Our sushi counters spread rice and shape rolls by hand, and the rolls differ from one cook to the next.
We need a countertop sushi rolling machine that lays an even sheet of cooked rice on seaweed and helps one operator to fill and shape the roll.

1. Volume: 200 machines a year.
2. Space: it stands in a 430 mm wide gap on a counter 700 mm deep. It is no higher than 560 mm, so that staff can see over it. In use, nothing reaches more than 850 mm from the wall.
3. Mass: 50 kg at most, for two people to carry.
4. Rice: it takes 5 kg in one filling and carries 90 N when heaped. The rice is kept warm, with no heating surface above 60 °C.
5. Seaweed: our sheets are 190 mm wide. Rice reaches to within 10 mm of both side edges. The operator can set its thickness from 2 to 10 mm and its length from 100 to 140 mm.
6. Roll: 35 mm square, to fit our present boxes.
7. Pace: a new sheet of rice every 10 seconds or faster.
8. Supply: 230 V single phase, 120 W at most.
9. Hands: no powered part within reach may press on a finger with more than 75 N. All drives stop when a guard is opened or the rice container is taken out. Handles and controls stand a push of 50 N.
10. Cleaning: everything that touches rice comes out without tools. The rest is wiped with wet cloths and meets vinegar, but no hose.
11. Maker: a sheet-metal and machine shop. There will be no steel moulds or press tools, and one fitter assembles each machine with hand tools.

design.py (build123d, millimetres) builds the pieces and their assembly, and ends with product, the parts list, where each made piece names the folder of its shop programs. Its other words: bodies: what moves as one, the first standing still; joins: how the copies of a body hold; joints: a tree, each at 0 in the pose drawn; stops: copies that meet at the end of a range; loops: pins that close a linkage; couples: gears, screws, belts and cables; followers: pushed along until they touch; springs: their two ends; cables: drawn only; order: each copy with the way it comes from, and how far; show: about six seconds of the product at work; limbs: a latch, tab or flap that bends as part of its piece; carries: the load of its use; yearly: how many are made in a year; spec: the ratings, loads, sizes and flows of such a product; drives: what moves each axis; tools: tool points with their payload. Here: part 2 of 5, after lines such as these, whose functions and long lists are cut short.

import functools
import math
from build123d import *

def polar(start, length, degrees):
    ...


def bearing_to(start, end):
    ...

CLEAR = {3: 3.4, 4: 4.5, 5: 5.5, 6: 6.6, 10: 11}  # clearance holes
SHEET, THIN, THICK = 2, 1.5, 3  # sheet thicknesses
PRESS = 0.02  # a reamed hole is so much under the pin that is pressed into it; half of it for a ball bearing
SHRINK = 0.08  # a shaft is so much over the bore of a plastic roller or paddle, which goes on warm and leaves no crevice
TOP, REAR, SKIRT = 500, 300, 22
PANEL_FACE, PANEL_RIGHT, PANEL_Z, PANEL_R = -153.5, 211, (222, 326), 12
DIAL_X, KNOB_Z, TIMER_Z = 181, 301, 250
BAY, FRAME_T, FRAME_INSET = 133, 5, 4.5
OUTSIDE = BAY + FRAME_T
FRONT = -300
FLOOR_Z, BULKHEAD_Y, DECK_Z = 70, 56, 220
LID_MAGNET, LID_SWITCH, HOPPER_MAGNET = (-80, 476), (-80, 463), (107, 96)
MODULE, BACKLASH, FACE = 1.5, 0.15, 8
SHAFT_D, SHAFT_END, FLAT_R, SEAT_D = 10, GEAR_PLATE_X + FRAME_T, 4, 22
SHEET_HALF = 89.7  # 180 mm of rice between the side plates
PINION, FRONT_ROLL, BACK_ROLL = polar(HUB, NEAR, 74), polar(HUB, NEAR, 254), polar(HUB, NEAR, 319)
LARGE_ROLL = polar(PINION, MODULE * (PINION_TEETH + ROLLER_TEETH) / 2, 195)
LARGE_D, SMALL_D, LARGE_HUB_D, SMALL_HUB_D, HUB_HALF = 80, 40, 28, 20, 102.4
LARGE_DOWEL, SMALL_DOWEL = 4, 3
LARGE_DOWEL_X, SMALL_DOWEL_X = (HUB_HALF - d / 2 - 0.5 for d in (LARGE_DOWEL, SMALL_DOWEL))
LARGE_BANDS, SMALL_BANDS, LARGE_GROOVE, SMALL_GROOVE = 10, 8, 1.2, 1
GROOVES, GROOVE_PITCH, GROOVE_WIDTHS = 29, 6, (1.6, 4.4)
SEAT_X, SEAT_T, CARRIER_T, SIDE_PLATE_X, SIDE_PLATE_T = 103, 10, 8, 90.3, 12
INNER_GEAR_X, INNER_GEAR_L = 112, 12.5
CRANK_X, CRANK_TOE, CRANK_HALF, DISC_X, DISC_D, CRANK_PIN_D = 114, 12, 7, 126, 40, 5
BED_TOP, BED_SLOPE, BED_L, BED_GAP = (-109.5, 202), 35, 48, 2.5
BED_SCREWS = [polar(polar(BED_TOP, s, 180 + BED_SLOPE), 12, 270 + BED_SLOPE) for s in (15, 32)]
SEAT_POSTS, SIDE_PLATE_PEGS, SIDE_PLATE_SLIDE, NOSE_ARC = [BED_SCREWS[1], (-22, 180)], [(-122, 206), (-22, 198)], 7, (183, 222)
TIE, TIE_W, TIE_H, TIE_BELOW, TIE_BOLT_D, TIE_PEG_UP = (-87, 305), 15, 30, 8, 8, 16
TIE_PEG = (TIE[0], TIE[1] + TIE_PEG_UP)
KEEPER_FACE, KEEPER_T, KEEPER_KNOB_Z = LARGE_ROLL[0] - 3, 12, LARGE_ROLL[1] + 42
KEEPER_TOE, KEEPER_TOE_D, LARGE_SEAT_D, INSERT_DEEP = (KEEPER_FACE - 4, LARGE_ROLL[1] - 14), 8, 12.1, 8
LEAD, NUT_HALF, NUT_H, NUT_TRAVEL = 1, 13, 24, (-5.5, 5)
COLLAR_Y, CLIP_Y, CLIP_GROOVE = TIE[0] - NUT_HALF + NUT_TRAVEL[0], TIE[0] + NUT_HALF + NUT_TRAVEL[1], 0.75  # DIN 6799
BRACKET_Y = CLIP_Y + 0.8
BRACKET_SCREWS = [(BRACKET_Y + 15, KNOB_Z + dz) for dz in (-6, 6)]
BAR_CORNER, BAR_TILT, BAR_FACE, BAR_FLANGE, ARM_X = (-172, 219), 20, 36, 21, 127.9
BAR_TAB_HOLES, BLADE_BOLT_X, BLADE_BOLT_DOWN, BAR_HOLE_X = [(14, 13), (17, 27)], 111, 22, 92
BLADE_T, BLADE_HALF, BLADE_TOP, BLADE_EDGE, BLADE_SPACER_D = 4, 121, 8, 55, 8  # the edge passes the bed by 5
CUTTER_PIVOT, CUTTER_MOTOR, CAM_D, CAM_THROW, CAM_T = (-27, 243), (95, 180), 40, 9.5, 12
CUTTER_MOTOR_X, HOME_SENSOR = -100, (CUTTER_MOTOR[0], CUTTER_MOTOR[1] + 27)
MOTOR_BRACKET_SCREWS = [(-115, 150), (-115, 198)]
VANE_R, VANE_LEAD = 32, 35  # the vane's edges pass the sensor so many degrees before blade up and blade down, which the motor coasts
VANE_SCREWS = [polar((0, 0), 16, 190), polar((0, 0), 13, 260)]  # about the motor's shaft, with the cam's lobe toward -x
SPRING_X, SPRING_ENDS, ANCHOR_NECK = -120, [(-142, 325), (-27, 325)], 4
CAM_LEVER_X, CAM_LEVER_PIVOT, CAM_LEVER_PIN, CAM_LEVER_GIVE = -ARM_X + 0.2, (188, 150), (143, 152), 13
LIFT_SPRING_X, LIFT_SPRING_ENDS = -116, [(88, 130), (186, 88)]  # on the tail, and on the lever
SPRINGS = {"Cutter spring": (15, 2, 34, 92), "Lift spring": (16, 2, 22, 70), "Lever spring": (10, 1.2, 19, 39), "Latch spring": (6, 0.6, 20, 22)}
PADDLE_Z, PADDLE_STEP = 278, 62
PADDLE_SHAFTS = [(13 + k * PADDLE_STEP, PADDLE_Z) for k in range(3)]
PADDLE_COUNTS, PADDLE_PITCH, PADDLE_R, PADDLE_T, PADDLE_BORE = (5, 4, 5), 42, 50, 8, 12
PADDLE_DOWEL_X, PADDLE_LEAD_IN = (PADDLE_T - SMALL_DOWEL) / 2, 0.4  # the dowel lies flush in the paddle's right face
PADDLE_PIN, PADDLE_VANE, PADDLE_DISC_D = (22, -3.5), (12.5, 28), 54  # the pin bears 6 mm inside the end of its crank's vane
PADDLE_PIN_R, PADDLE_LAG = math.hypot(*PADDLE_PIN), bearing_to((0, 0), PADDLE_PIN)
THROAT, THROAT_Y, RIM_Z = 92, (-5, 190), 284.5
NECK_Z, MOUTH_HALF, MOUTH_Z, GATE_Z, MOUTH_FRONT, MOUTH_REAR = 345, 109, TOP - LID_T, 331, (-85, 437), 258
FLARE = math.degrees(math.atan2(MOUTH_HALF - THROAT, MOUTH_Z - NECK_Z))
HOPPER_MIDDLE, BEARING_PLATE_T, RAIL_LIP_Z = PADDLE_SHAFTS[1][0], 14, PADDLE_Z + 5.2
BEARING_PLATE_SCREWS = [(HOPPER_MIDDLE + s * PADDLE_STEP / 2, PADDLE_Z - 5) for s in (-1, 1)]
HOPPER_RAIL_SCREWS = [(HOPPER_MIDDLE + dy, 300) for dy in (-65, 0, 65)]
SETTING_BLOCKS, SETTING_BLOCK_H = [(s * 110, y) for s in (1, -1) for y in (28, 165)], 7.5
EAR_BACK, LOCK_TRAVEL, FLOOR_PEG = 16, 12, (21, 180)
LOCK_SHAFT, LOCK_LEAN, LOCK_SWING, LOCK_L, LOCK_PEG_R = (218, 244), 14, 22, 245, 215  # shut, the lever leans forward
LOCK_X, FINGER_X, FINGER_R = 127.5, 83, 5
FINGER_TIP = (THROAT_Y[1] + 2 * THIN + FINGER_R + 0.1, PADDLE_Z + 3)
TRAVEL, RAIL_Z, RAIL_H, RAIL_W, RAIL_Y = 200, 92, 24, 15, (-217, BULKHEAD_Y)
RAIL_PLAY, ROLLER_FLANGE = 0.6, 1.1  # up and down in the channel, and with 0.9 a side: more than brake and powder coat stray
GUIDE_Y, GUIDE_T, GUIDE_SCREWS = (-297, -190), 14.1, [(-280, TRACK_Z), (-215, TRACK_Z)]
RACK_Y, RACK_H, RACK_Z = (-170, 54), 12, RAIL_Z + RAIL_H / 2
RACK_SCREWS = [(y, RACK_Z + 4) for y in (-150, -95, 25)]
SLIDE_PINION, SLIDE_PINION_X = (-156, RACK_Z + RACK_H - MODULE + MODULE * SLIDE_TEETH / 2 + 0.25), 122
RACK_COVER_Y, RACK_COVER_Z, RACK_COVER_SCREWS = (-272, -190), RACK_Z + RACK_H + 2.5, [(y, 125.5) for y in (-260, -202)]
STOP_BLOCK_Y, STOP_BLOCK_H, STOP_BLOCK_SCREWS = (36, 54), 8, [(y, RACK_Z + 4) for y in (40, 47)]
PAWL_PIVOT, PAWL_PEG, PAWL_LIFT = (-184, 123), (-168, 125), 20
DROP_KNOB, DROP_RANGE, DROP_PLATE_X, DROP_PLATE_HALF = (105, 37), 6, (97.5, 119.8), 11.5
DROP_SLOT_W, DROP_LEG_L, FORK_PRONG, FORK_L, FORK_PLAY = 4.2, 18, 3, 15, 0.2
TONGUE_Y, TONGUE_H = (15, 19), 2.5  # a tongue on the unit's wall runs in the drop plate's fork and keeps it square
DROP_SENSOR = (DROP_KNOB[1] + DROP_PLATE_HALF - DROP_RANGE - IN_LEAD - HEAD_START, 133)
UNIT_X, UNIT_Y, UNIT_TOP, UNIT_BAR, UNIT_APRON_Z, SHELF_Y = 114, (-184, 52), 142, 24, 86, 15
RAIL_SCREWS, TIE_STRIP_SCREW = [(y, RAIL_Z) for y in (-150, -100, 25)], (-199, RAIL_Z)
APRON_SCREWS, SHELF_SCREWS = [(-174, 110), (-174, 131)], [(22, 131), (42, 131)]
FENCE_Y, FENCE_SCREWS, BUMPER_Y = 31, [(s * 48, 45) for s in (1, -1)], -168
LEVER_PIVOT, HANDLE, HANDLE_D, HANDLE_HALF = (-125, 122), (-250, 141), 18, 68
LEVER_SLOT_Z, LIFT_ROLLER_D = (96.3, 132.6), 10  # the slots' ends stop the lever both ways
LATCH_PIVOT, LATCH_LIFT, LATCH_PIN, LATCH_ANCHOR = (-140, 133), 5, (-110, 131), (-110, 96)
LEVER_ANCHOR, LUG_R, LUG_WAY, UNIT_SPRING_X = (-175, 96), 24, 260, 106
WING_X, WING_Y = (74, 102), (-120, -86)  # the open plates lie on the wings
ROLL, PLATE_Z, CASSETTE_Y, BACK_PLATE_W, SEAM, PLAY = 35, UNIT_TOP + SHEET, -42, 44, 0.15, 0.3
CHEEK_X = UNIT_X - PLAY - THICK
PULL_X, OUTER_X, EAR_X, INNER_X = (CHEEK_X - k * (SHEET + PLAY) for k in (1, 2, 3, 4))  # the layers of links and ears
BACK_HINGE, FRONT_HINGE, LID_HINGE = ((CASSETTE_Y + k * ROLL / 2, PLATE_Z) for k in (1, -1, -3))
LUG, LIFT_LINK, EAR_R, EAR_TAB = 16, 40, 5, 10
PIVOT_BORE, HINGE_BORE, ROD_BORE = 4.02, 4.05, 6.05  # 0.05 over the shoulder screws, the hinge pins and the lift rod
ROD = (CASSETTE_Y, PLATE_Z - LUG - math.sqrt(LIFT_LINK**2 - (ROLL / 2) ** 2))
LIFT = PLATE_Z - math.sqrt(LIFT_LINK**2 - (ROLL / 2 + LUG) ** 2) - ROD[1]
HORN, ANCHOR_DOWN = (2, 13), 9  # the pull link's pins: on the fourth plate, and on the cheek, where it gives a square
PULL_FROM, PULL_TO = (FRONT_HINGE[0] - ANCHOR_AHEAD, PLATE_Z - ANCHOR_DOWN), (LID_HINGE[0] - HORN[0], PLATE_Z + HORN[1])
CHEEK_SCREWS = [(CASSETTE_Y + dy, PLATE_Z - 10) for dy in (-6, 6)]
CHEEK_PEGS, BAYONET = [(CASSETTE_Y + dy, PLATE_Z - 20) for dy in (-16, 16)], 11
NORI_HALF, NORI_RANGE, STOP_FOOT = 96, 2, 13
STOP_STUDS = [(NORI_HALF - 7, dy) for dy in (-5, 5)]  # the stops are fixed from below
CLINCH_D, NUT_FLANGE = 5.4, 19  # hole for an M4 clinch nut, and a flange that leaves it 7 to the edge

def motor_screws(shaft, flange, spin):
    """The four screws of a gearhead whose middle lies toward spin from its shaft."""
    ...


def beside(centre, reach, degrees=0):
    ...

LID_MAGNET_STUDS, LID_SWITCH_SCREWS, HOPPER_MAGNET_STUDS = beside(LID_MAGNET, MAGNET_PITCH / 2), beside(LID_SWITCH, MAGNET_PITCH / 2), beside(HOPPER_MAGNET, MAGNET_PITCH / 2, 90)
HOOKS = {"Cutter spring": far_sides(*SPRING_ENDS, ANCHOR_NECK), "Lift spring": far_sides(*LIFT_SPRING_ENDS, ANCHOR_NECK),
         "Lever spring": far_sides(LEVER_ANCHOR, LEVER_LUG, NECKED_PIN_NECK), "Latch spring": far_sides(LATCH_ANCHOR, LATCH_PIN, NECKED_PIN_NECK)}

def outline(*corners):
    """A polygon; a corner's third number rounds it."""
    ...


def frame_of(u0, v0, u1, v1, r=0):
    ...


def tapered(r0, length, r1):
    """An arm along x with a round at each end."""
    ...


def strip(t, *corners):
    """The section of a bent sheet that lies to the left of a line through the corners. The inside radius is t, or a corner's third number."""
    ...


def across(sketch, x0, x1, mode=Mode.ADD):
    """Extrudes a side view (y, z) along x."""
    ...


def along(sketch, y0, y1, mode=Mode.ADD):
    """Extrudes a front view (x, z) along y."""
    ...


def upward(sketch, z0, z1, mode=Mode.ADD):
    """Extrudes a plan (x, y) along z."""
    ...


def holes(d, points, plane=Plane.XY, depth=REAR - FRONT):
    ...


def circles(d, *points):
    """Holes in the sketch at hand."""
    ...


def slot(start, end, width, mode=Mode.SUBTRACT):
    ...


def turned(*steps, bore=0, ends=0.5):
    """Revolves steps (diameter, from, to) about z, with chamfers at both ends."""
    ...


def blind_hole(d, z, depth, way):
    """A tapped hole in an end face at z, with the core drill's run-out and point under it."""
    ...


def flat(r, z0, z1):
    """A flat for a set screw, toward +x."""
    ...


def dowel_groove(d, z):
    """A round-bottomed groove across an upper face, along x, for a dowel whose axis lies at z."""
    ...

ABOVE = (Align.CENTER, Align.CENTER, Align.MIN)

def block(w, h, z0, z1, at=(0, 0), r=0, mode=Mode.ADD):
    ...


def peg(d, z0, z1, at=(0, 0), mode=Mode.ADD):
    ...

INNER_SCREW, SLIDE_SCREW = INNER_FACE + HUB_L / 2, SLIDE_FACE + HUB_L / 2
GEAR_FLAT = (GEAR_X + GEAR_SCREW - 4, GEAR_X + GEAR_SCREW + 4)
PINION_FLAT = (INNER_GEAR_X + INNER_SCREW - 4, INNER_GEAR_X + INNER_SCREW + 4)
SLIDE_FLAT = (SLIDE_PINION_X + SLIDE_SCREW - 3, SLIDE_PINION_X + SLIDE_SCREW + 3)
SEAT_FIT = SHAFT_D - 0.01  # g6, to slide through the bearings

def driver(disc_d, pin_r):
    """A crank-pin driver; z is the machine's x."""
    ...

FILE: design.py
def make_paddle_driver():
    return driver(PADDLE_DISC_D, PADDLE_PIN_R)


def make_pinion_shaft():
    with BuildPart() as shaft:
        turned((SEAT_FIT, SEAT_X, SHAFT_END))
        flat(FLAT_R, *GEAR_FLAT)
        flat(FLAT_R, *PINION_FLAT)
    return shaft.part


def make_slide_shaft():
    with BuildPart() as shaft:
        turned((SEAT_FIT, SLIDE_PINION_X, SHAFT_END))
        flat(FLAT_R, *GEAR_FLAT)
        flat(FLAT_R, *SLIDE_FLAT)
    return shaft.part


# ---------------------------------------------------------------- rollers


def groove_reach(d, depth):
    return math.sqrt(depth * (d - depth))


def roller(d, hub, bore, bands, depth, dowel, dowel_x):
    """Bands of fan-shaped grooves, each with a flat floor that runs out at both ends. The groove in its right hub runs on to the shaft's dowel, which stops, clocks and drives it."""
    narrow, wide = GROOVE_WIDTHS
    reach = groove_reach(d, depth) + 0.2
    with BuildSketch() as band:
        with GridLocations(0, GROOVE_PITCH, 1, GROOVES):
            Polygon((-reach, -narrow / 2), (reach, -wide / 2), (reach, wide / 2), (-reach, narrow / 2), align=None)
    with BuildPart() as roll:
        turned((hub, -HUB_HALF, -SHEET_HALF), (d, -SHEET_HALF, SHEET_HALF), (hub, SHEET_HALF, HUB_HALF), bore=bore)
        floors = [Rot(0, 0, k * 360 / bands) * (Plane.YZ.offset(d / 2 - depth) * face) for k in range(bands) for face in band.sketch.faces()]
        extrude(floors, 2 * depth, mode=Mode.SUBTRACT, clean=False)
        dowel_groove(dowel, dowel_x)
    return roll.part


def make_large_roller():
    return roller(LARGE_D, LARGE_HUB_D, 12, LARGE_BANDS, LARGE_GROOVE, LARGE_DOWEL, LARGE_DOWEL_X)


def make_small_roller():
    return roller(SMALL_D, SMALL_HUB_D, SHAFT_D, SMALL_BANDS, SMALL_GROOVE, SMALL_DOWEL, SMALL_DOWEL_X)


LARGE_SHAFT_STEPS = [(11.95, -INNER_GEAR_X, -HUB_HALF), (12 + SHRINK, -HUB_HALF, HUB_HALF), (11.95, HUB_HALF, INNER_GEAR_X + INNER_GEAR_L)]
SMALL_SHAFT_STEPS = [(9.95, -CRANK_X, -HUB_HALF), (SHAFT_D + SHRINK, -HUB_HALF, HUB_HALF), (9.95, HUB_HALF, CRANK_X)]


def make_large_shaft():
    with BuildPart() as shaft:
        turned(*LARGE_SHAFT_STEPS)
        flat(5, INNER_GEAR_X + INNER_SCREW - 3, INNER_GEAR_X + INNER_GEAR_L)
        holes(LARGE_DOWEL - PRESS, [(0, LARGE_DOWEL_X)], Plane.YZ)
    return shaft.part


def make_small_shaft():
    with BuildPart() as shaft:
        turned(*SMALL_SHAFT_STEPS, (7.9, CRANK_X, CRANK_X + SHEET))
        holes(SMALL_DOWEL - PRESS, [(0, SMALL_DOWEL_X)], Plane.YZ)
    return shaft.part


def make_crank():
    """The L-shaped drive piece; the driver's pin pushes the side of its toe."""
    with BuildPart() as crank:
        along(strip(SHEET, (0, 0), (CRANK_TOE + SHEET / 2, 0), (CRANK_TOE + SHEET / 2, DISC_X - 0.7 - CRANK_X)), -CRANK_HALF, CRANK_HALF)
        peg(2 * CRANK_HALF + 2, 0, SHEET)
        holes(8, [(0, 0)])
    return crank.part


def make_roller_seat():
    with BuildPart() as seat:
        with BuildSketch():
            add(outline((-138, 165, 4), (-12, 165, 4), (-12, 207, 4), (-62, 207), (-76, 197), (-110, 197, 4), (-113, 214, 4), (-131, 214, 4), (-138, 180, 4)))
            for y, z in (FRONT_ROLL, BACK_ROLL):
                slot((y, z), (y, z + 30), SHAFT_D + 0.2)
            circles(CLEAR[4], *BED_SCREWS)
            circles(4, SEAT_POSTS[1])
            circles(5 - 2 * PRESS, *SIDE_PLATE_PEGS)
        extrude(amount=SEAT_T)
    return seat.part


def make_side_plate():
    """Drops over the small rollers' hubs and is pushed back under the seat's two pegs; so it holds the rollers down. The large roller's hub then stands before its nose.

    It walls in the hopper's outlet up to above the gate."""
    toe, (ly, lz), slide = polar(BED_TOP, 38, 180 + BED_SLOPE), LARGE_ROLL, SIDE_PLATE_SLIDE
    heel, back, r = polar(BED_TOP, 2, BED_SLOPE), THROAT_Y[0] - 2, SMALL_HUB_D / 2 + 0.4
    nose = lambda degrees: polar(PINION, math.dist(PINION, LARGE_ROLL) - LARGE_HUB_D / 2 - 0.6, degrees)
    with BuildPart() as plate:
        with BuildSketch():
            add(outline(toe, (*heel, 4), (FRONT_ROLL[0], FRONT_ROLL[1] + r), (FRONT_ROLL[0] + slide, 186), (back, 186, 2), (back, GATE_Z + 4, 4), (-67, GATE_Z + 4, 4), (-71, 305, 10), (-71, nose(NOSE_ARC[0])[1], 3),
                        nose(NOSE_ARC[0]), nose(NOSE_ARC[1]), (ly + 22, lz - 24, 6), (ly - 22, lz - 24, 3), (ly - 22, 218, 3), (toe[0], 212, 3)))
            with BuildLine():  # an arc about the carriers' pivot, so that the hub bears on it at every thickness
                ThreePointArc(nose(NOSE_ARC[0]), nose(sum(NOSE_ARC) / 2), nose(NOSE_ARC[1]))
                Line(nose(NOSE_ARC[1]), nose(NOSE_ARC[0]))
            make_face()
            for y, z in (FRONT_ROLL, BACK_ROLL):
                add(frame_of(y - r, z - 40, y + slide + r, z + r, r), mode=Mode.SUBTRACT)
            for y, z in SIDE_PLATE_PEGS:
                slot((y - 0.2, z - 0.2), (y + slide, z - 0.2), 5.4)
                slot((y + slide, z - 0.2), (y + slide, z - 20), 5.4)
        extrude(amount=SIDE_PLATE_T)
    return plate.part


BED_PLANE = Plane((0, *BED_TOP), x_dir=(1, 0, 0), z_dir=(0, *polar((0, 0), 1, 90 + BED_SLOPE)))


def make_bed_plate():
    """Lies in z = 0 and slopes down toward -y when fitted."""
    with BuildPart() as bed:
        along(strip(SHEET, (SEAT_X, -NUT_FLANGE), (SEAT_X, 0), (-SEAT_X, 0), (-SEAT_X, -NUT_FLANGE)), -39, -8)
        upward(frame_of(-SEAT_X + 2 * SHEET, -BED_L, SEAT_X - 2 * SHEET, -BED_GAP), -SHEET, 0)
        holes(CLINCH_D, [tuple(BED_PLANE.to_local_coords(Vector(0, *p)))[1:] for p in BED_SCREWS], Plane.YZ)
    return bed.part


# ---------------------------------------------------------------- thickness setting


def edge_hole(d, y, depth, way):
    """A drilled hole in an edge at y, on the fixing knob's axis."""
    section = [(y, 0), (y, d / 2), (y + way * depth, d / 2), (y + way * (depth + 0.3 * d), 0)]
    revolve(Pos(0, KEEPER_KNOB_Z, CARRIER_T / 2) * outline(*section), Axis((0, KEEPER_KNOB_Z, CARRIER_T / 2), (1, 0, 0)), mode=Mode.SUBTRACT)


def make_carrier():
    """The tie bar's peg lies in the notch at its top, so that both carriers swing as one. Its jaw takes the fixing plate's toe."""
    (ly, lz), (py, pz), (ty, tz), (jy, jz) = LARGE_ROLL, PINION, TIE, KEEPER_TOE
    with BuildPart() as carrier:
        with BuildSketch():
            add(outline((jy - 10, jz - 11, 6), (ly + 6, jz - 11, 10), (py + 14, pz - 12, 12), (py + 14, pz + 10, 12), (ty + 11, tz + 23, 3), (ty - 11, tz + 23, 3), (ty - 11, tz + 6, 4), (KEEPER_FACE, tz + 6, 4),
                        (KEEPER_FACE, jz), (jy - KEEPER_TOE_D / 2, jz), (jy - KEEPER_TOE_D / 2, jz + 2.5, 1), (jy - 10, jz + 2.5, 1)))
            circles(KEEPER_TOE_D, KEEPER_TOE)
            slot(LARGE_ROLL, (ly - 30, lz), LARGE_SEAT_D)
            slot(TIE_PEG, (ty, tz + 40), 5.06)
            circles(SHAFT_D + 0.1, PINION)
            circles(TIE_BOLT_D, TIE)
        extrude(amount=CARRIER_T)
        edge_hole(5, KEEPER_FACE, INSERT_DEEP, 1)
    return carrier.part


def make_fixing_plate():
    """The front half of the large roller's bearing. Its toe is set in the carrier's jaw, and it is swung shut; its thread keeps the knob from falling out."""
    (jy, jz), front, r = KEEPER_TOE, KEEPER_FACE - KEEPER_T, KEEPER_TOE_D / 2 - 0.05
    with BuildPart() as plate:
        with BuildSketch():
            add(outline((jy - 1.5, jz), (jy + 1.5, jz), (KEEPER_FACE, jz + 7, 2), (KEEPER_FACE, KEEPER_KNOB_Z + 10, 1), (front, KEEPER_KNOB_Z + 10, 3), (front, jz + 10, 3), (jy - 1.5, jz + 6, 2.5)))
            with Locations(KEEPER_TOE):
                Circle(r)
            circles(LARGE_SEAT_D, LARGE_ROLL)
        extrude(amount=CARRIER_T)
        edge_hole(4, front, KEEPER_T, 1)
        edge_hole(CLEAR[4], KEEPER_FACE, INSERT_DEEP, -1)
    return plate.part


TIE_SOCKET, TIE_THREAD, TIE_PEG_DEEP = 8.3, 21, 12.5


def make_tie_bar():
    """Each end has a socket for a bolt's plain shank with the thread under it, and a hole for a peg."""
    with BuildPart() as bar:
        upward(frame_of(-TIE_W / 2, -TIE_BELOW, TIE_W / 2, TIE_H - TIE_BELOW), -SEAT_X, SEAT_X)
        for way in (1, -1):
            blind_hole(6, -way * SEAT_X, TIE_THREAD, way)
            for d, depth, y in ((TIE_BOLT_D, TIE_SOCKET, 0), (5, TIE_PEG_DEEP, TIE_PEG_UP)):
                drilled = [(0, 0), (d / 2, 0), (d / 2, depth), (0, depth + 0.3 * d)]
                revolve(Plane.XZ.offset(-y) * outline(*[(r, way * (z - SEAT_X)) for r, z in drilled]), Axis((0, y, 0), (0, 0, 1)), mode=Mode.SUBTRACT)
    return bar.part


def make_carrier_stud():
    reach = BAY - SEAT_X - CARRIER_T
    with BuildPart() as stud:
        turned((16, 0, reach - 0.2), (SHAFT_D, reach - 0.2, reach + CARRIER_T))
        blind_hole(6, 0, 11, 1)
    return stud.part


ADJUST_PIN_L, PIN_SHANK, PIN_THREAD = OUTSIDE + 12 - SEAT_X - CARRIER_T, 16, (-27, -18)


def make_adjust_pin():
    """Its plain shank sits in the tie bar, so that the thread's neck isn't bent."""
    with BuildPart() as pin:
        turned((6, *PIN_THREAD), (4.6, PIN_THREAD[1], -PIN_SHANK), (TIE_BOLT_D - 0.03, -PIN_SHANK, 0), (SHAFT_D, 0, ADJUST_PIN_L))
        block(1.6, 12, ADJUST_PIN_L - 2, ADJUST_PIN_L, mode=Mode.SUBTRACT)
    return pin.part


def make_adjust_nut():
    """Its fork takes the carrier's pin, and slides on the frame plate so that it can't turn. The lead screw runs along y."""
    tip, root = OUTSIDE + 0.2 - DIAL_X, OUTSIDE + 17 - DIAL_X
    with BuildPart() as nut:
        upward(outline((tip, -NUT_HALF), (10, -NUT_HALF, 2), (10, NUT_HALF, 2), (tip, NUT_HALF), (tip, 5.03), (root, 5.03, 4.5), (root, -5.03, 4.5), (tip, -5.03)), -NUT_H / 2, NUT_H / 2)
        holes(8, [(0, 0)], Plane.XZ)
    return nut.part


LEAD_THREAD, KNOB_SCREW_Y = (COLLAR_Y + 2.5, CLIP_Y), PANEL_FACE - 7


def make_lead_screw():
    """M8 x 1, left hand, so that a clockwise turn thickens the sheet. The nut stops on its collar and on a clip, so the knob can't force the brackets. z is the machine's y."""
    shoulder = PANEL_FACE + SHEET + 0.1
    with BuildPart() as screw:
        turned((7.92, PANEL_FACE - 18, shoulder), (12, shoulder, COLLAR_Y), (6.6, COLLAR_Y, LEAD_THREAD[0]), (8, *LEAD_THREAD), (5, CLIP_Y, CLIP_Y + CLIP_GROOVE),
               (5.94, CLIP_Y + CLIP_GROOVE, BRACKET_Y + THICK + 1))
        flat(3, KNOB_SCREW_Y - 3, KNOB_SCREW_Y + 3)
    return screw.part


def make_screw_bracket():
    with BuildPart() as bracket:
        upward(strip(THICK, (OUTSIDE, BRACKET_Y + 23), (OUTSIDE, BRACKET_Y), (DIAL_X + 11, BRACKET_Y)), KNOB_Z - 13, KNOB_Z + 13)
        holes(6, [(DIAL_X, KNOB_Z)], Plane.XZ)
        holes(CLEAR[4], BRACKET_SCREWS, Plane.YZ)
    return bracket.part


# ---------------------------------------------------------------- cutter


def on_bar(back, down):
    """A place in the side view, measured from the cutter bar's upper front edge."""
    return polar(polar(BAR_CORNER, back, BAR_TILT), down, BAR_TILT - 90)


def make_cutter_bar():
    with BuildPart() as bar:
        across(strip(SHEET, (BAR_FLANGE, 0), (0, 0), (0, -BAR_FACE)), -ARM_X + 2 * SHEET, ARM_X - 2 * SHEET)
        upward(strip(SHEET, (-ARM_X, 28), (-ARM_X, 0), (ARM_X, 0), (ARM_X, 28)), -BAR_FACE + 2, -6)
        upward(outline((-69, 12, 2), (69, 12, 2), (69, 30), (-69, 30)), -SHEET, 0, Mode.SUBTRACT)
        holes(CLEAR[5], [(s * BLADE_BOLT_X, -BLADE_BOLT_DOWN) for s in (1, -1)], Plane.XZ)
        holes(8, [(s * BAR_HOLE_X, -BLADE_BOLT_DOWN + 2) for s in (1, -1)], Plane.XZ)
        holes(CLEAR[4], [(back, -down) for back, down in BAR_TAB_HOLES], Plane.YZ)
    return bar.part


BLADE_SECTION = [(0, -BLADE_TOP), (0, -BLADE_EDGE + 10), (BLADE_T - 0.4, -BLADE_EDGE), (BLADE_T, -BLADE_EDGE), (BLADE_T, -BLADE_TOP)]
BLADE_SLOTS = [beside((s * BLADE_BOLT_X, -BLADE_BOLT_DOWN), 1) for s in (1, -1)]


def make_blade():
    """It hangs on two spacers in slots, so that it can grow when it is warm."""
    with BuildPart() as blade:
        across(outline(*BLADE_SECTION), -BLADE_HALF, BLADE_HALF)
        with BuildSketch() as slots:
            for ends in BLADE_SLOTS:
                slot(*ends, BLADE_SPACER_D + 0.1, Mode.ADD)
        along(slots.sketch, 0, BLADE_T, Mode.SUBTRACT)
    return blade.part


def make_blade_backing():  # keeps the blade straight against the bar
    with BuildPart() as backing:
        with BuildSketch():
            add(frame_of(-BLADE_HALF, -BAR_FACE, BLADE_HALF, -BLADE_TOP, 2))
            circles(CLEAR[5], *[(s * BLADE_BOLT_X, -BLADE_BOLT_DOWN) for s in (1, -1)])
        extrude(amount=THICK)
    return backing.part


def cutter_arm(*behind):
    y, z = CUTTER_PIVOT
    with BuildPart() as arm:
        with BuildSketch():
            add(outline((*on_bar(5, 5), 3), (*on_bar(5, 34), 3), (*on_bar(28, 34), 5), (*on_bar(56, 22), 20), *behind, (y - 22, z + 4, 20)))
            circles(12 - PRESS, CUTTER_PIVOT)
            circles(4, *[on_bar(*p) for p in BAR_TAB_HOLES])
        extrude(amount=THICK)
    return arm.part


def make_right_arm():
    y, z = CUTTER_PIVOT
    return cutter_arm((y + 15, z - 10, 10), (y + 10, z + 16, 10))


TAIL_Z, CAM_LEVER_BORE = CUTTER_MOTOR[1] + CAM_THROW - CAM_D / 2, 5.02


def make_left_arm():
    """Its horn takes the spring that cuts. Its tail dips under the cam's sweep and carries the cam lever."""
    (y, z), top, dip = CUTTER_PIVOT, SPRING_ENDS[1][1] + 7, TAIL_Z - 2 * CAM_THROW - 2
    (ay, az), (py, pz) = LIFT_SPRING_ENDS[0], CAM_LEVER_PIVOT
    tail = [(12, TAIL_Z - 18, 15), (ay - 8, az + 3, 3), (ay - 6, az - 7, 6), (py + 8, pz - 9, 7), (py + 8, pz + 10, 7), (ay + 46, pz + 10, 10), (ay + 28, dip, 15), (ay - 16, dip, 15), (28, TAIL_Z, 15)]
    with BuildPart() as arm:
        add(cutter_arm((y - 6, z - 14, 8), *tail, (y + 13, z + 4, 20), (y + 7, top, 6), (y - 7, top, 6), (y - 10, z + 12, 6)))
        holes(4, [SPRING_ENDS[1], LIFT_SPRING_ENDS[0], CAM_LEVER_PIVOT])
        holes(4 - PRESS, [CAM_LEVER_PIN])
    return arm.part


def make_cam_lever():
    """The cam presses on its top edge. The lift spring holds its slot's end on the tail's pin until the bar is hindered; it can then give way for the cam's whole stroke."""
    (py, pz), (ly, lz), nose = CAM_LEVER_PIVOT, LIFT_SPRING_ENDS[1], CUTTER_MOTOR[0] - CAM_THROW - 6
    reach, way = math.dist(CAM_LEVER_PIVOT, CAM_LEVER_PIN), bearing_to(CAM_LEVER_PIVOT, CAM_LEVER_PIN)
    with BuildPart() as lever:
        with BuildSketch():
            add(outline((nose, TAIL_Z, 2), (nose, TAIL_Z - 10, 4), (CAM_LEVER_PIN[0], pz - 8, 20), (py - 14, pz - 12, 10), (ly - 7, lz - 7, 6), (ly + 7, lz - 7, 6), (py + 10, pz, 20), (py + 6, TAIL_Z, 10)))
            circles(CAM_LEVER_BORE, CAM_LEVER_PIVOT)
            circles(4, LIFT_SPRING_ENDS[1])
            SlotArc(Edge.make_three_point_arc(*[polar(CAM_LEVER_PIVOT, reach, way - turn) for turn in (0.12, CAM_LEVER_GIVE / 2, CAM_LEVER_GIVE - 0.12)]), 4.2, mode=Mode.SUBTRACT)
        extrude(amount=THICK)
    return lever.part


CAM_SCREW = 3.5


def make_cam():
    with BuildPart() as cam:
        turned((CAM_D, 0, CAM_T))
        holes(8, [(CAM_THROW, 0)])
        holes(3, [(CAM_THROW + u, -v) for u, v in VANE_SCREWS])
        with Locations(Pos(CAM_THROW, 0, CAM_SCREW) * Rot(0, 90, 0)):
            Cylinder(2, CAM_D, align=ABOVE, mode=Mode.SUBTRACT)
    return cam.part


def make_cam_vane():  # half a disc, so that the one sensor sees blade up as well as blade down
    with BuildPart() as vane:
        with BuildSketch():
            with BuildLine():
                rim = CenterArc((0, 0), VANE_R, 180 - VANE_LEAD, 180)
                Line(rim @ 0, rim @ 1)
            make_face()
            Circle(9)
            circles(8.2, (0, 0))
            circles(CLEAR[3], *VANE_SCREWS)
        extrude(amount=THICK)
    return vane.part


def make_motor_bracket():
    back = BULKHEAD_Y + SHEET
    with BuildPart() as bracket:
        upward(strip(THICK, (-122, back), (CUTTER_MOTOR_X, back), (CUTTER_MOTOR_X, CUTTER_MOTOR[0] + 33)), CUTTER_MOTOR[1] - 42, CUTTER_MOTOR[1] + 35)
        holes(18.4, [CUTTER_MOTOR], Plane.YZ)
        holes(8, [HOME_SENSOR], Plane.YZ)
        holes(CLEAR[4], motor_screws(CUTTER_MOTOR, 60, -90), Plane.YZ)
        holes(4, MOTOR_BRACKET_SCREWS, Plane.XZ)
    return bracket.part


def hooked_spring(name):
    d, wire, *_ = SPRINGS[name]
    with BuildPart() as spring:
        turned((d, 0, math.dist(*HOOKS[name])), bore=d - 2 * wire, ends=0)
    return spring.part


def make_cutter_spring():
    return hooked_spring("Cutter spring")


def make_lift_spring():
    return hooked_spring("Lift spring")


# ---------------------------------------------------------------- hopper


def paddle_places(count):
    return [(k - (count - 1) / 2) * PADDLE_PITCH for k in range(count)]


def make_paddle():
    """It is slid on warm until its groove has run on to the shaft's dowel, which stops, clocks and drives it."""
    arm = [(9, -9, 5), (PADDLE_R - 0.3, -3.5, 2), (PADDLE_R - 0.3, 3.5, 2)]
    with BuildPart() as paddle:
        upward(outline(*[(*polar((0, 0), math.hypot(u, v), bearing_to((0, 0), (u, v)) + 45 + 90 * k), r) for k in range(4) for u, v, r in arm]), -PADDLE_T / 2, PADDLE_T / 2)
        with Locations((0, 0, PADDLE_T / 2)):
            CounterSinkHole(PADDLE_BORE / 2, PADDLE_BORE / 2 + PADDLE_LEAD_IN, counter_sink_angle=90)
        dowel_groove(SMALL_DOWEL, PADDLE_DOWEL_X)
    return paddle.part


def paddle_shaft(count):
    shoulder = THROAT + THIN - 0.2
    with BuildPart() as shaft:
        turned((9.9, -THROAT - THIN - BEARING_PLATE_T, -shoulder), (PADDLE_BORE + SHRINK, -shoulder, shoulder), (9.9, shoulder, CRANK_X), (7.9, CRANK_X, CRANK_X + SHEET))
        holes(SMALL_DOWEL - PRESS, [(0, x + PADDLE_DOWEL_X) for x in paddle_places(count)], Plane.YZ)
    return shaft.part


def make_outer_paddle_shaft():
    return paddle_shaft(PADDLE_COUNTS[0])


def make_middle_paddle_shaft():
    return paddle_shaft(PADDLE_COUNTS[1])


def make_paddle_crank():
    """The L-shaped drive piece of a paddle shaft. The driver's pin pushes the flat of its vane, along which it can slide."""
    (root, tip), back, hub = PADDLE_VANE, PADDLE_PIN[1] - CRANK_PIN_D / 2 - SHEET, 10
    with BuildPart() as crank:
        across(strip(SHEET, (back, DISC_X - 0.7 - CRANK_X), (back, 0), (0, 0)), root, tip)
        upward(outline((0, back + 2 * SHEET), (tip, back + 2 * SHEET), (tip, 3, 3), (0, hub)), 0, SHEET)
        peg(2 * hub, 0, SHEET)
        holes(8, [(0, 0)])
    return crank.part

def make_hopper_base():
    (mx, my), (_, front) = HOPPER_MAGNET, HOPPER_MAGNET_STUDS[0]
    with BuildPart() as base:
        with BuildSketch():
            add(frame_of(-SHEET_HALF, -25, SHEET_HALF, 0, 3))
            add(frame_of(-THROAT - 6, THROAT_Y[0], THROAT + 6, THROAT_Y[1] + 6, 2))
            add(frame_of(THROAT, front - 8, mx + 7, 2 * my - front + 8, 2))
            for x, y in SETTING_BLOCKS:
                add(frame_of(x - 20, y - 3, x + 7.5, y + EAR_BACK, 1) if x > 0 else frame_of(x - 7.5, y - 3, x + 20, y + EAR_BACK, 1))
                slot((x, y), (x, y - 10), 8.4)
            circles(3.92, FLOOR_PEG)
            circles(3, *HOPPER_MAGNET_STUDS)
        extrude(amount=THICK)
    return base.part


def make_right_hopper_wall():
    x, y = THROAT + THIN, THROAT_Y[1] + THIN
    with BuildPart() as wall:
        upward(strip(THIN, (x, THROAT_Y[0]), (x, y), (0, y)), DECK_Z + THICK, RIM_Z)
        with BuildSketch() as seats:
            for shaft in PADDLE_SHAFTS:
                slot(shaft, polar(shaft, 20, 90), PADDLE_BORE + 1, Mode.ADD)
        across(seats.sketch, -BAY, BAY, Mode.SUBTRACT)
        holes(3, BEARING_PLATE_SCREWS, Plane.YZ)
    return wall.part


def make_left_hopper_wall():
    with BuildPart() as wall:
        add(make_right_hopper_wall())
        mirror(about=Plane.YZ, mode=Mode.REPLACE)
    return wall.part


def make_floor_plate():
    with BuildPart() as plate:
        with BuildSketch():
            add(frame_of(-SHEET_HALF, -40, SHEET_HALF, 10, 2))
            add(frame_of(-THROAT + 0.5, THROAT_Y[0], THROAT - 0.5, THROAT_Y[1] - 0.5, 3))
            circles(4.4, FLOOR_PEG)
        extrude(amount=THICK)
    return plate.part


BEARING_PLATE_HALF, BEARING_PLATE_Z = 80, (-14, 17)
HOPPER_RAIL_T, HOPPER_RAIL_H, RAIL_TONGUE, RAIL_RELIEF = 4, 23, 9.5, (2, 0.5)
RAIL_STEP, RAIL_GROOVE, RAIL_GROOVE_W = HOPPER_RAIL_T + PLAY, RAIL_TONGUE + PLAY, HOPPER_RAIL_T + PLAY


def make_bearing_plate():
    """Open seats for the three paddle shafts, and the groove for the upper hopper's rail. z = 0 lies on the hopper wall."""
    half, low = BEARING_PLATE_HALF, RAIL_LIP_Z - PADDLE_Z - 0.2
    with BuildPart() as plate:
        with BuildSketch():
            add(frame_of(-half, BEARING_PLATE_Z[0], half, BEARING_PLATE_Z[1], 3))
            for y, _ in PADDLE_SHAFTS:
                slot((y - HOPPER_MIDDLE, 0), (y - HOPPER_MIDDLE, 30), SHAFT_D + 0.1)
            circles(CLEAR[3], *[(y - HOPPER_MIDDLE, z - PADDLE_Z) for y, z in BEARING_PLATE_SCREWS])
        extrude(amount=BEARING_PLATE_T)
        upward(frame_of(-half, low, half, 30), 0, RAIL_STEP, Mode.SUBTRACT)
        upward(frame_of(-half, low, half, low + RAIL_GROOVE_W), 0, RAIL_GROOVE, Mode.SUBTRACT)
    return plate.part


def hopper_rail_plan():
    return frame_of(-BEARING_PLATE_HALF, 0, BEARING_PLATE_HALF, HOPPER_RAIL_H, 1)


def make_hopper_rail():
    """Its tongue slides in the bearing plate's groove and is the upper half of the three paddle bearings. z = 0 lies on the hopper's side."""
    half = BEARING_PLATE_HALF
    with BuildPart() as rail:
        upward(hopper_rail_plan(), 0, RAIL_TONGUE)
        upward(frame_of(-half, HOPPER_RAIL_T, half, HOPPER_RAIL_H), HOPPER_RAIL_T, RAIL_TONGUE, Mode.SUBTRACT)
        upward(frame_of(-half, 0, half, RAIL_RELIEF[0]), 0, RAIL_RELIEF[1], Mode.SUBTRACT)  # clears the lower hopper's rim
        holes(CLEAR[3], [(y - HOPPER_MIDDLE, z - RAIL_LIP_Z) for y, z in HOPPER_RAIL_SCREWS])
    return rail.part


def slant(z):
    """How far a height lies up the hopper's flared side."""
    return (z - NECK_Z) / math.cos(math.radians(FLARE))


GATE_Y, HOPPER_BACK_Y = THROAT_Y[0] + 4, THROAT_Y[1] + THIN
SIDE_BACK_EDGE = [(HOPPER_BACK_Y + 5, -5), (MOUTH_REAR + 6, slant(MOUTH_Z) - 2)]


def make_right_hopper_side():
    face = Plane((THROAT, 0, NECK_Z), x_dir=(0, 1, 0), z_dir=(math.cos(math.radians(FLARE)), 0, -math.sin(math.radians(FLARE))))
    front, back = THROAT_Y[0], SIDE_BACK_EDGE[0][0]
    with BuildPart() as side:
        along(strip(THIN, (MOUTH_HALF, MOUTH_Z), (THROAT, NECK_Z), (THROAT, RIM_Z)), FRONT, REAR)
        edge = outline((front, -80), (back, -80), *SIDE_BACK_EDGE, (MOUTH_REAR + 6, slant(MOUTH_Z)), (-15, slant(MOUTH_Z), 170),
                       (MOUTH_FRONT[0] - 6, slant(MOUTH_Z) - 47), (MOUTH_FRONT[0] - 6, slant(MOUTH_FRONT[1])), (front, -5))
        extrude(face * edge, 20, both=True, mode=Mode.INTERSECT)
        holes(3, HOPPER_RAIL_SCREWS, Plane.YZ)
    return side.part


def make_left_hopper_side():
    with BuildPart() as side:
        add(make_right_hopper_side())
        mirror(about=Plane.YZ, mode=Mode.REPLACE)
    return side.part


def hopper_end(section, neck, mouth):
    """A sloping wall between the flared sides; neck and mouth lie on its under face."""
    slope, length = bearing_to(neck, mouth), math.dist(neck, mouth)
    half = THROAT + (mouth[1] - NECK_Z) * math.tan(math.radians(FLARE)) - 0.1
    face = Plane((0, *neck), x_dir=(1, 0, 0), z_dir=(0, *polar((0, 0), 1, slope + 90)))
    with BuildPart() as wall:
        across(section, -half, half)
        for s in (1, -1):
            extrude(face * outline((s * THROAT, -100), (s * THROAT, 3), (s * half, length - 3), (s * BAY, length - 3), (s * BAY, -100)), 100, both=True, mode=Mode.SUBTRACT)
    return wall.part


def make_hopper_front():
    neck = (GATE_Y - THIN, NECK_Z)
    return hopper_end(strip(THIN, (MOUTH_FRONT[0] - 10, MOUTH_FRONT[1]), MOUTH_FRONT, neck, (neck[0], GATE_Z)), neck, MOUTH_FRONT)


def make_hopper_back():
    neck, mouth = (HOPPER_BACK_Y + THIN, NECK_Z), (MOUTH_REAR, MOUTH_Z - THIN)
    return hopper_end(strip(THIN, (neck[0], RIM_Z - 8), neck, mouth, (MOUTH_REAR + 14, mouth[1])), neck, mouth)


def make_setting_block():
    with BuildPart() as stud:
        turned((8, 0, THICK + 0.2), (16, THICK + 0.2, SETTING_BLOCK_H), bore=4.5, ends=0.3)
    return stud.part


def make_hopper_lock():
    """The lock's lever, along x from its shaft. Its hole sits on one of two pegs in the frame; a thumb springs it off sideways with 9 N."""
    with BuildPart() as lever:
        with BuildSketch():
            add(outline((0, -11), (LOCK_PEG_R, -8), (LOCK_L - 2 * THICK, -8), (LOCK_L - 2 * THICK, 8), (LOCK_PEG_R, 8), (0, 11)))
            Circle(11)
            circles(12.2, (0, 0))
            circles(5.2, (LOCK_PEG_R, 0))
        extrude(amount=THICK)
        along(strip(THICK, (LOCK_L, -11), (LOCK_L, THICK), (LOCK_PEG_R + 10, THICK)), -8, 8)
    return lever.part


def make_lock_shaft():
    with BuildPart() as shaft:
        turned((7.94, -OUTSIDE, -BAY + 0.3), (12, -BAY + 0.3, BAY - 0.3), (7.94, BAY - 0.3, OUTSIDE))
    return shaft.part


def make_lock_finger():
    """It stands behind the hopper at the height of the paddle shafts, and holds it forward on its blocks."""
    reach = math.dist(LOCK_SHAFT, FINGER_TIP)
    with BuildPart() as finger:
        upward(tapered(9, reach, FINGER_R), 0, THICK)
        holes(12.2, [(0, 0)])
    return finger.part


# ---------------------------------------------------------------- slide and roll unit

GUIDE_HALF, GUIDE_REBATE, GUIDE_GROOVE, GUIDE_LEAD_IN = (RAIL_H - RAIL_PLAY) / 2 - SHEET, 2.2, (6, 1.5), (8, 1.4)


def make_slide_guide():
    """z = 0 lies on the frame. Its face runs on the rail's web, with rebates for the rail's bends and a groove for the tips of its screws."""
    (front, back), half, (width, depth), (run, drop) = GUIDE_Y, GUIDE_HALF, GUIDE_GROOVE, GUIDE_LEAD_IN
    with BuildPart() as guide:
        with BuildSketch():
            add(outline((front, -half + 2, 1), (front + 8, -half), (back - 8, -half), (back, -half + 2, 1), (back, half - 2, 1), (back - 8, half), (front + 8, half), (front, half - 2, 1)))
            circles(4, *[(y, 0) for y, _ in GUIDE_SCREWS])
        extrude(amount=GUIDE_T)
        upward(frame_of(front, -width / 2, back, width / 2), GUIDE_T - depth, GUIDE_T, Mode.SUBTRACT)
        for s in (1, -1):
            upward(frame_of(front, s * (half - GUIDE_REBATE), back, s * half), GUIDE_T - GUIDE_REBATE, GUIDE_T, Mode.SUBTRACT)
        along(outline((front, GUIDE_T - drop), (front + run, GUIDE_T), (front, GUIDE_T)), -half, half, Mode.SUBTRACT)
    return guide.part


ROLLER_L, ROLLER_HUB = 12, 7.7  # the hub floats 0.3 on its 8 mm shoulder


def make_slide_roller():  # its flange guides the rail's edges
    with BuildPart() as wheel:
        turned((RAIL_H + 1, 0, ROLLER_FLANGE), (RAIL_H - 2 * SHEET - RAIL_PLAY, ROLLER_FLANGE, ROLLER_L), bore=8.05, ends=0.3)
        peg(14, ROLLER_HUB, ROLLER_L, mode=Mode.SUBTRACT)
    return wheel.part


def make_rail():
    """A channel, open toward +x; z = 0 is its middle. It is ferritic, and its screws end flush, because the slide's sensors read its web."""
    with BuildPart() as rail:
        along(strip(SHEET, (RAIL_W, RAIL_H / 2), (0, RAIL_H / 2), (0, -RAIL_H / 2), (RAIL_W, -RAIL_H / 2)), *RAIL_Y)
        holes(4, [(y, 0) for y, _ in (*RAIL_SCREWS, TIE_STRIP_SCREW)], Plane.YZ)
    return rail.part


RACK_PITCH = math.pi * MODULE
RACK_GAPS = [SLIDE_PINION[0] + k * RACK_PITCH for k in range(-2, 45)]


def make_rack():
    half = lambda depth: (RACK_PITCH / 2 + BACKLASH) / 2 - (depth - MODULE) * math.tan(math.radians(20))
    depth = 2.25 * MODULE
    with BuildPart() as rack:
        across(frame_of(RACK_Y[0], 0, RACK_Y[1], RACK_H), 0, RAIL_W)
        with BuildSketch() as gaps:
            with Locations(*[(y, RACK_H) for y in RACK_GAPS]):
                Polygon((-half(depth), -depth), (half(depth), -depth), (half(0), 0), (-half(0), 0), align=None)
        across(gaps.sketch, 0, RAIL_W, Mode.SUBTRACT)
        holes(3, [(y, z - RACK_Z) for y, z in RACK_SCREWS], Plane.YZ)
    return rack.part


def make_rack_cover():
    """Lies over the rack where that runs out of the machine."""
    with BuildPart() as cover:
        along(strip(THIN, (SLIDE_PINION_X, RACK_COVER_Z), (BAY, RACK_COVER_Z), (BAY, RACK_COVER_Z + 11)), *RACK_COVER_Y)
        holes(CLEAR[3], RACK_COVER_SCREWS, Plane.YZ)
    return cover.part


def make_stop_block():
    with BuildPart() as stop:
        across(frame_of(STOP_BLOCK_Y[0], 0, STOP_BLOCK_Y[1], STOP_BLOCK_H), 0, RAIL_W)
        holes(3, [(y, z - RACK_Z) for y, z in STOP_BLOCK_SCREWS], Plane.YZ)
    return stop.part


def make_pawl():
    """Its weight keeps it in the stop block's way, and the block's push turns it on to its peg. A press on the tail frees the roll unit; pushed in, the block lifts it."""
    (y, z), tip, low = PAWL_PIVOT, STOP_BLOCK_Y[0] - TRAVEL, RACK_Z + 2
    reach, way = math.dist(PAWL_PIVOT, PAWL_PEG), bearing_to(PAWL_PIVOT, PAWL_PEG)
    with BuildPart() as pawl:
        with BuildSketch():
            add(outline((tip, low, 0.5), (tip, RACK_Z + STOP_BLOCK_H), (tip + 4, z - 7, 3), (tip + 4, z + 9, 4), (y - 6, z + 9, 8), (y - 20, z - 3, 2), (y - 18, z - 8, 2), (y + 2, z - 9, 6), (tip - 2, low, 1)))
            circles(12 - PRESS, PAWL_PIVOT)
            SlotArc(Edge.make_three_point_arc(*[polar(PAWL_PIVOT, reach, way - turn) for turn in (0.2, PAWL_LIFT / 2, PAWL_LIFT)]), 5.2, mode=Mode.SUBTRACT)
        extrude(amount=THICK)
    return pawl.part


def make_drop_plate():
    """On its way in, the slide is switched off when this plate's back edge reaches the drop sensor; so it sets where the rice begins on the seaweed.
    Its fork straddles the wall's tongue, so that the knob can't turn it into the sensor."""
    (inner, outer), (front, back) = DROP_PLATE_X, (DROP_KNOB[1] + s * DROP_PLATE_HALF for s in (-1, 1))
    left, right, root = UNIT_X - FORK_PLAY, UNIT_X + SHEET + FORK_PLAY, TONGUE_Y[1] + DROP_RANGE + 0.5
    tip, leg = root - FORK_L, back - DROP_LEG_L
    with BuildPart() as plate:
        along(strip(THIN, (outer, DROP_SENSOR[1] - 7), (outer, UNIT_TOP + THIN), (inner, UNIT_TOP + THIN)), leg, back)
        with BuildSketch(Plane.XY.offset(UNIT_TOP)):
            add(outline((inner, leg), (inner, front, 2), (left - FORK_PRONG, front, 2), (left - FORK_PRONG, tip, 1), (left, tip, 0.5), (left, root, 0.5), (right, root, 0.5),
                        (right, tip, 0.5), (right + FORK_PRONG, tip, 1), (right + FORK_PRONG, leg)))
        extrude(amount=THIN)
        with BuildSketch(Plane.XY.offset(UNIT_TOP)):
            slot(*beside(DROP_KNOB, DROP_RANGE, 90), DROP_SLOT_W, Mode.ADD)
            slot((outer - 2 * THIN, leg - THIN / 2), (outer, leg - THIN / 2), THIN, Mode.ADD)  # bend relief
        extrude(amount=THIN, mode=Mode.SUBTRACT)
    return plate.part


def make_unit_wall():
    y, notch = CASSETTE_Y, PLATE_Z - 14.5
    with BuildPart() as wall:
        with BuildSketch():
            add(outline((UNIT_Y[0], RAIL_Z - RAIL_H / 2, 2), (UNIT_Y[1], RAIL_Z - RAIL_H / 2, 2), (UNIT_Y[1], UNIT_TOP, 2), (y + 42, UNIT_TOP, 2), (y + 32, notch, 2),
                        (y - 26, notch, 2), (y - 36, UNIT_TOP, 2), (UNIT_Y[0], UNIT_TOP, 2)))
            add(outline((TONGUE_Y[0], UNIT_TOP), (TONGUE_Y[1], UNIT_TOP), (TONGUE_Y[1], UNIT_TOP + TONGUE_H, 1), (TONGUE_Y[0], UNIT_TOP + TONGUE_H, 1)))
            for pin in CHEEK_PEGS:  # bayonet slots for the cassette's pegs
                bend = (pin[0] + BAYONET, pin[1])
                slot((pin[0] + 0.1, pin[1]), bend, 4.3)
                slot(bend, (bend[0], UNIT_TOP), 4.3)
            circles(CLEAR[4], *RAIL_SCREWS)
            circles(CLEAR[3], *APRON_SCREWS, *SHELF_SCREWS, *RACK_SCREWS, *STOP_BLOCK_SCREWS)
            circles(3, LATCH_PIVOT)
            circles(4 - PRESS, LATCH_ANCHOR, LEVER_ANCHOR)
            slot(LATCH_PIN, polar(LATCH_PIVOT, math.dist(LATCH_PIVOT, LATCH_PIN), bearing_to(LATCH_PIVOT, LATCH_PIN) + LATCH_LIFT), 4.2)  # its ends stop the latch both ways
            circles(10, LEVER_PIVOT)
        extrude(amount=SHEET)
    return wall.part


def make_unit_front():
    front = UNIT_Y[0]
    with BuildPart() as apron:
        across(strip(SHEET, (front + UNIT_BAR, UNIT_TOP), (front, UNIT_TOP), (front, UNIT_APRON_Z)), -UNIT_X + 2 * SHEET, UNIT_X - 2 * SHEET)
        half = [(UNIT_X - PLAY, front + 2 * SHEET + 2), (UNIT_X - PLAY, WING_Y[0], 1), (WING_X[1], WING_Y[0], 1), (WING_X[1], WING_Y[1], 3), (WING_X[0], WING_Y[1], 3), (WING_X[0], front + UNIT_BAR, 2)]
        upward(outline(*half, *[(-c[0], *c[1:]) for c in half[::-1]]), UNIT_TOP - SHEET, UNIT_TOP)
        upward(strip(SHEET, (-UNIT_X, front + 16), (-UNIT_X, front), (UNIT_X, front), (UNIT_X, front + 16)), RAIL_Z + 8, UNIT_TOP - 6)
        for s in (1, -1):
            x = s * (HANDLE_HALF + THICK / 2)
            along(frame_of(x - 3.5, LEVER_SLOT_Z[0], x + 3.5, LEVER_SLOT_Z[1], 1), front, front + SHEET, Mode.SUBTRACT)
        holes(3, APRON_SCREWS, Plane.YZ)
        holes(3, [(0, BUMPER_Y)])
    return apron.part


def make_unit_shelf():
    with BuildPart() as shelf:
        along(strip(SHEET, (UNIT_X, UNIT_TOP - 17), (UNIT_X, UNIT_TOP), (-UNIT_X, UNIT_TOP), (-UNIT_X, UNIT_TOP - 17)), SHELF_Y, UNIT_Y[1])
        holes(3, SHELF_SCREWS, Plane.YZ)
        holes(3, FENCE_SCREWS)
        holes(4, [DROP_KNOB])
    return shelf.part


def make_fence():
    with BuildPart() as fence:
        across(strip(THIN, (0, 11), (0, 0), (23, 0)), -70, 70)
        with BuildSketch():
            for x, y in FENCE_SCREWS:
                slot((x, y - FENCE_Y - 5), (x, y - FENCE_Y + 3), CLEAR[3], Mode.ADD)
        extrude(amount=THIN, mode=Mode.SUBTRACT)
    return fence.part


def make_tie_strip():
    low, y = RAIL_Z - RAIL_H / 2, TIE_STRIP_SCREW[0]
    with BuildPart() as tie:
        along(strip(SHEET, (-UNIT_X - SHEET, RAIL_Z + 7), (-UNIT_X - SHEET, low), (UNIT_X + SHEET, low), (UNIT_X + SHEET, RAIL_Z + 7)), y - 7, y + 7)
        across(strip(SHEET, (y - 7, low), (y + 13, low), (y + 13, RAIL_Z)), -UNIT_X + 4, UNIT_X - 4)
        holes(CLEAR[4], [TIE_STRIP_SCREW], Plane.YZ)
    return tie.part


def make_lever_arm():
    """About its pivot: the handle's end in front, and behind it the fork that takes the cassette's lift roller."""
    handle, rod = ((p[0] - LEVER_PIVOT[0], p[1] - LEVER_PIVOT[1]) for p in (HANDLE, ROD))
    tip, jaw = rod[0] + 5.5, LIFT_ROLLER_D / 2 + 0.1
    with BuildPart() as arm:
        with BuildSketch():
            add(outline((handle[0] - 2, handle[1] - 7), (-58, -4, 40), (-6, -11, 30), (rod[0] - 20, rod[1] - 11, 10), (tip, rod[1] - 11, 1), (tip, rod[1] + 11, 1), (rod[0] - 12, rod[1] + 12, 10),
                        (4, 12, 20), (-58, 10, 40), (handle[0] + 2, handle[1] + 7)))
            add(outline((tip - 4, rod[1] - jaw), (tip, rod[1] - jaw - 2.5), (tip, rod[1] + jaw + 2.5), (tip - 4, rod[1] + jaw)), mode=Mode.SUBTRACT)  # lead-in
            with Locations(handle):
                Circle(HANDLE_D / 2)
            slot((rod[0] - 7, rod[1]), (tip, rod[1]), 2 * jaw)
            circles(CLEAR[6], handle)
            circles(12.2, (0, 0))
        extrude(amount=THICK)
    return arm.part


def make_lever_shaft():
    shoulder = UNIT_X - 1.2
    with BuildPart() as shaft:
        turned((7.94, -UNIT_X - SHEET, -shoulder), (12, -shoulder, shoulder), (7.94, shoulder, UNIT_X + SHEET))
    return shaft.part


def make_spring_arm():
    with BuildPart() as arm:
        upward(tapered(10, LUG_R, 5), 0, THICK)
        holes(12.2, [(0, 0)])
        holes(4 - PRESS, [(LUG_R, 0)])
    return arm.part


def make_lever_spring():
    """The pair opens the cassette when the handle is let go: 5 N at the handle when open, 10 N when shut."""
    return hooked_spring("Lever spring")


def make_handle():
    with BuildPart() as handle:
        turned((HANDLE_D, -HANDLE_HALF, HANDLE_HALF))
        blind_hole(6, -HANDLE_HALF, 14, 1)
        blind_hole(6, HANDLE_HALF, 14, -1)
    return handle.part


def make_latch():
    """The cassette's front peg rides under its 36 degree ramp, and the hook snaps down behind it; 4 N on the forked tail lifts it."""
    (py, pz), (hy, hz), (sy, sz), (ny, nz) = LATCH_PIVOT, CHEEK_PEGS[0], APRON_SCREWS[1], LATCH_PIN
    nose = hy + BAYONET - 2.3
    with BuildPart() as latch:
        with BuildSketch():
            add(outline((sy - 9, sz - 7, 2), (sy + 8, sz - 7, 4), (py, pz - 5, 10), (py + 18, pz - 3, 10), (ny, nz - 5.5, 8), (ny + 14, nz - 2, 10), (hy - 22, hz + 6, 10), (hy - 8, hz + 2), (hy + 2.4, hz + 2),
                        (hy + 2.1, hz - 1.2, 0.3), (hy + 3.1, hz - 1.2, 0.5), (nose, hz + 2.8, 0.5), (nose, hz + 8, 2), (hy - 20, hz + 14, 10), (py, pz + 6, 10), (sy - 9, sz + 11, 2)))
            add(frame_of(sy - 12, sz - 3.7, sy + 4.5, sz + 6.7, 1.5), mode=Mode.SUBTRACT)  # clear of a screw's head
            circles(PIVOT_BORE, LATCH_PIVOT)
            circles(4 - PRESS, LATCH_PIN)
        extrude(amount=SHEET)
    return latch.part


def make_latch_spring():
    return hooked_spring("Latch spring")


# ---------------------------------------------------------------- cassette


def make_cheek():
    half = [(13, 16, 3), (34, -8, 3), (34, -14, 2), (22, -27, 3), (9, -31, 4), (9, -61, 5)]
    with BuildPart() as cheek:
        with BuildSketch():
            add(outline(*[(CASSETTE_Y + u, PLATE_Z + v, r) for u, v, r in half], *[(CASSETTE_Y - u, PLATE_Z + v, r) for u, v, r in half[::-1]]))
            slot((ROD[0], ROD[1] - 1), (ROD[0], ROD[1] + LIFT + 1), 6.2)
            circles(4 - PRESS, FRONT_HINGE, BACK_HINGE, *CHEEK_PEGS)
            circles(3, PULL_FROM)
            circles(CLEAR[3], *CHEEK_SCREWS)
        extrude(amount=THICK)
    return cheek.part


def make_bed_leaf():
    """The plate that stays put, screwed between the cheeks; z = 0 is its upper face."""
    with BuildPart() as plate:
        along(strip(SHEET, (CHEEK_X, -16), (CHEEK_X, 0), (-CHEEK_X, 0), (-CHEEK_X, -16)), -11, 11)
        upward(frame_of(-EAR_X + PLAY, -ROLL / 2 + SEAM, EAR_X - PLAY, ROLL / 2 - SEAM), -SHEET, 0)
        holes(3, [(y - CASSETTE_Y, z - PLATE_Z) for y, z in CHEEK_SCREWS], Plane.YZ)
        with BuildSketch() as slots:  # the nori stops' feet cover them at every setting
            for x, y in STOP_STUDS:
                for s in (1, -1):
                    slot(*beside((s * x, y), NORI_RANGE), CLEAR[3], Mode.ADD)
        upward(slots.sketch, -SHEET, 0, Mode.SUBTRACT)
    return plate.part


def leaf(*half):
    """A folding plate, y from its hinge; half lists the corners of its right end."""
    with BuildPart() as plate:
        upward(outline(*half, *[(-c[0], *c[1:]) for c in half[::-1]]), -SHEET, 0)
    return plate.part


def tab(x, start):
    return [(x, start), (x + SHEET, start), (x + SHEET, start + EAR_TAB), (x, start + EAR_TAB)]


EAR_TAB_AT, LID_TAB_AT = 12, 9


def make_back_leaf():
    return leaf((EAR_X, SEAM), *tab(EAR_X, EAR_TAB_AT), (EAR_X, BACK_PLATE_W - 14, 2), (NORI_HALF, BACK_PLATE_W - 12, 2), (NORI_HALF, BACK_PLATE_W, 2))  # its corners clear the drop plate


def make_front_leaf():
    return leaf((EAR_X, SEAM), *tab(EAR_X, EAR_TAB_AT), (EAR_X, ROLL - 8), (EAR_X - 1, ROLL - 4), (EAR_X - 1, ROLL - SEAM))


def make_top_leaf():
    x, y = EAR_X - PLAY, EAR_R + 0.8
    return leaf((x, SEAM), (x, y), (OUTER_X, y), *tab(OUTER_X, LID_TAB_AT), (OUTER_X, 23), (x, 25), (x, ROLL - 0.7, 2))


def tab_slot(start):
    add(frame_of(start - 0.1, -SHEET - 0.1, start + EAR_TAB + 0.1, 0.1), mode=Mode.SUBTRACT)


def ear(length, far_hinge):
    """The end piece of a rising plate, about its hinge; the lift link takes the lug under it."""
    with BuildPart() as end:
        with BuildSketch():
            slot((0, 0), (length, 0), 2 * EAR_R, Mode.ADD)
            slot((0, 0), (0, -LUG), 2 * EAR_R, Mode.ADD)
            add(outline((0, 0), (EAR_R, -LUG + 2), (EAR_TAB_AT + 4, -EAR_R)))
            tab_slot(EAR_TAB_AT)
            circles(HINGE_BORE, (0, 0))
            circles(3, (0, -LUG), *far_hinge)
        extrude(amount=SHEET)
    return end.part


def make_back_ear():
    return ear(22, [])


def make_front_ear():
    return ear(ROLL, [(ROLL, 0)])


def make_top_ear():
    with BuildPart() as end:
        with BuildSketch():
            slot((0, 0), (19, 0), 2 * EAR_R, Mode.ADD)
            slot((0, 0), HORN, 2 * EAR_R - 1, Mode.ADD)
            add(outline((0, 0), (16, EAR_R), (HORN[0] + 3, HORN[1] + 2)))
            tab_slot(LID_TAB_AT)
            circles(PIVOT_BORE, (0, 0))
            circles(3, HORN)
        extrude(amount=SHEET)
    return end.part


def link(length, width, far_hole):
    with BuildPart() as bar:
        with BuildSketch():
            slot((0, 0), (length, 0), width, Mode.ADD)
            for x, d in ((0, PIVOT_BORE), (length, far_hole)):
                with Locations((x, 0)):
                    Circle(d / 2 + 2.4)
                circles(d, (x, 0))
        extrude(amount=SHEET)
    return bar.part


def make_lift_link():
    return link(LIFT_LINK, 7, ROD_BORE)


def make_pull_link():
    return link(math.dist(PULL_FROM, PULL_TO), 7, PIVOT_BORE)


CLIP_X = INNER_X - 0.9
LIFT_ROLLER_HALF, LIFT_ROLLER_BORE = CLIP_X - 0.6, 6.2
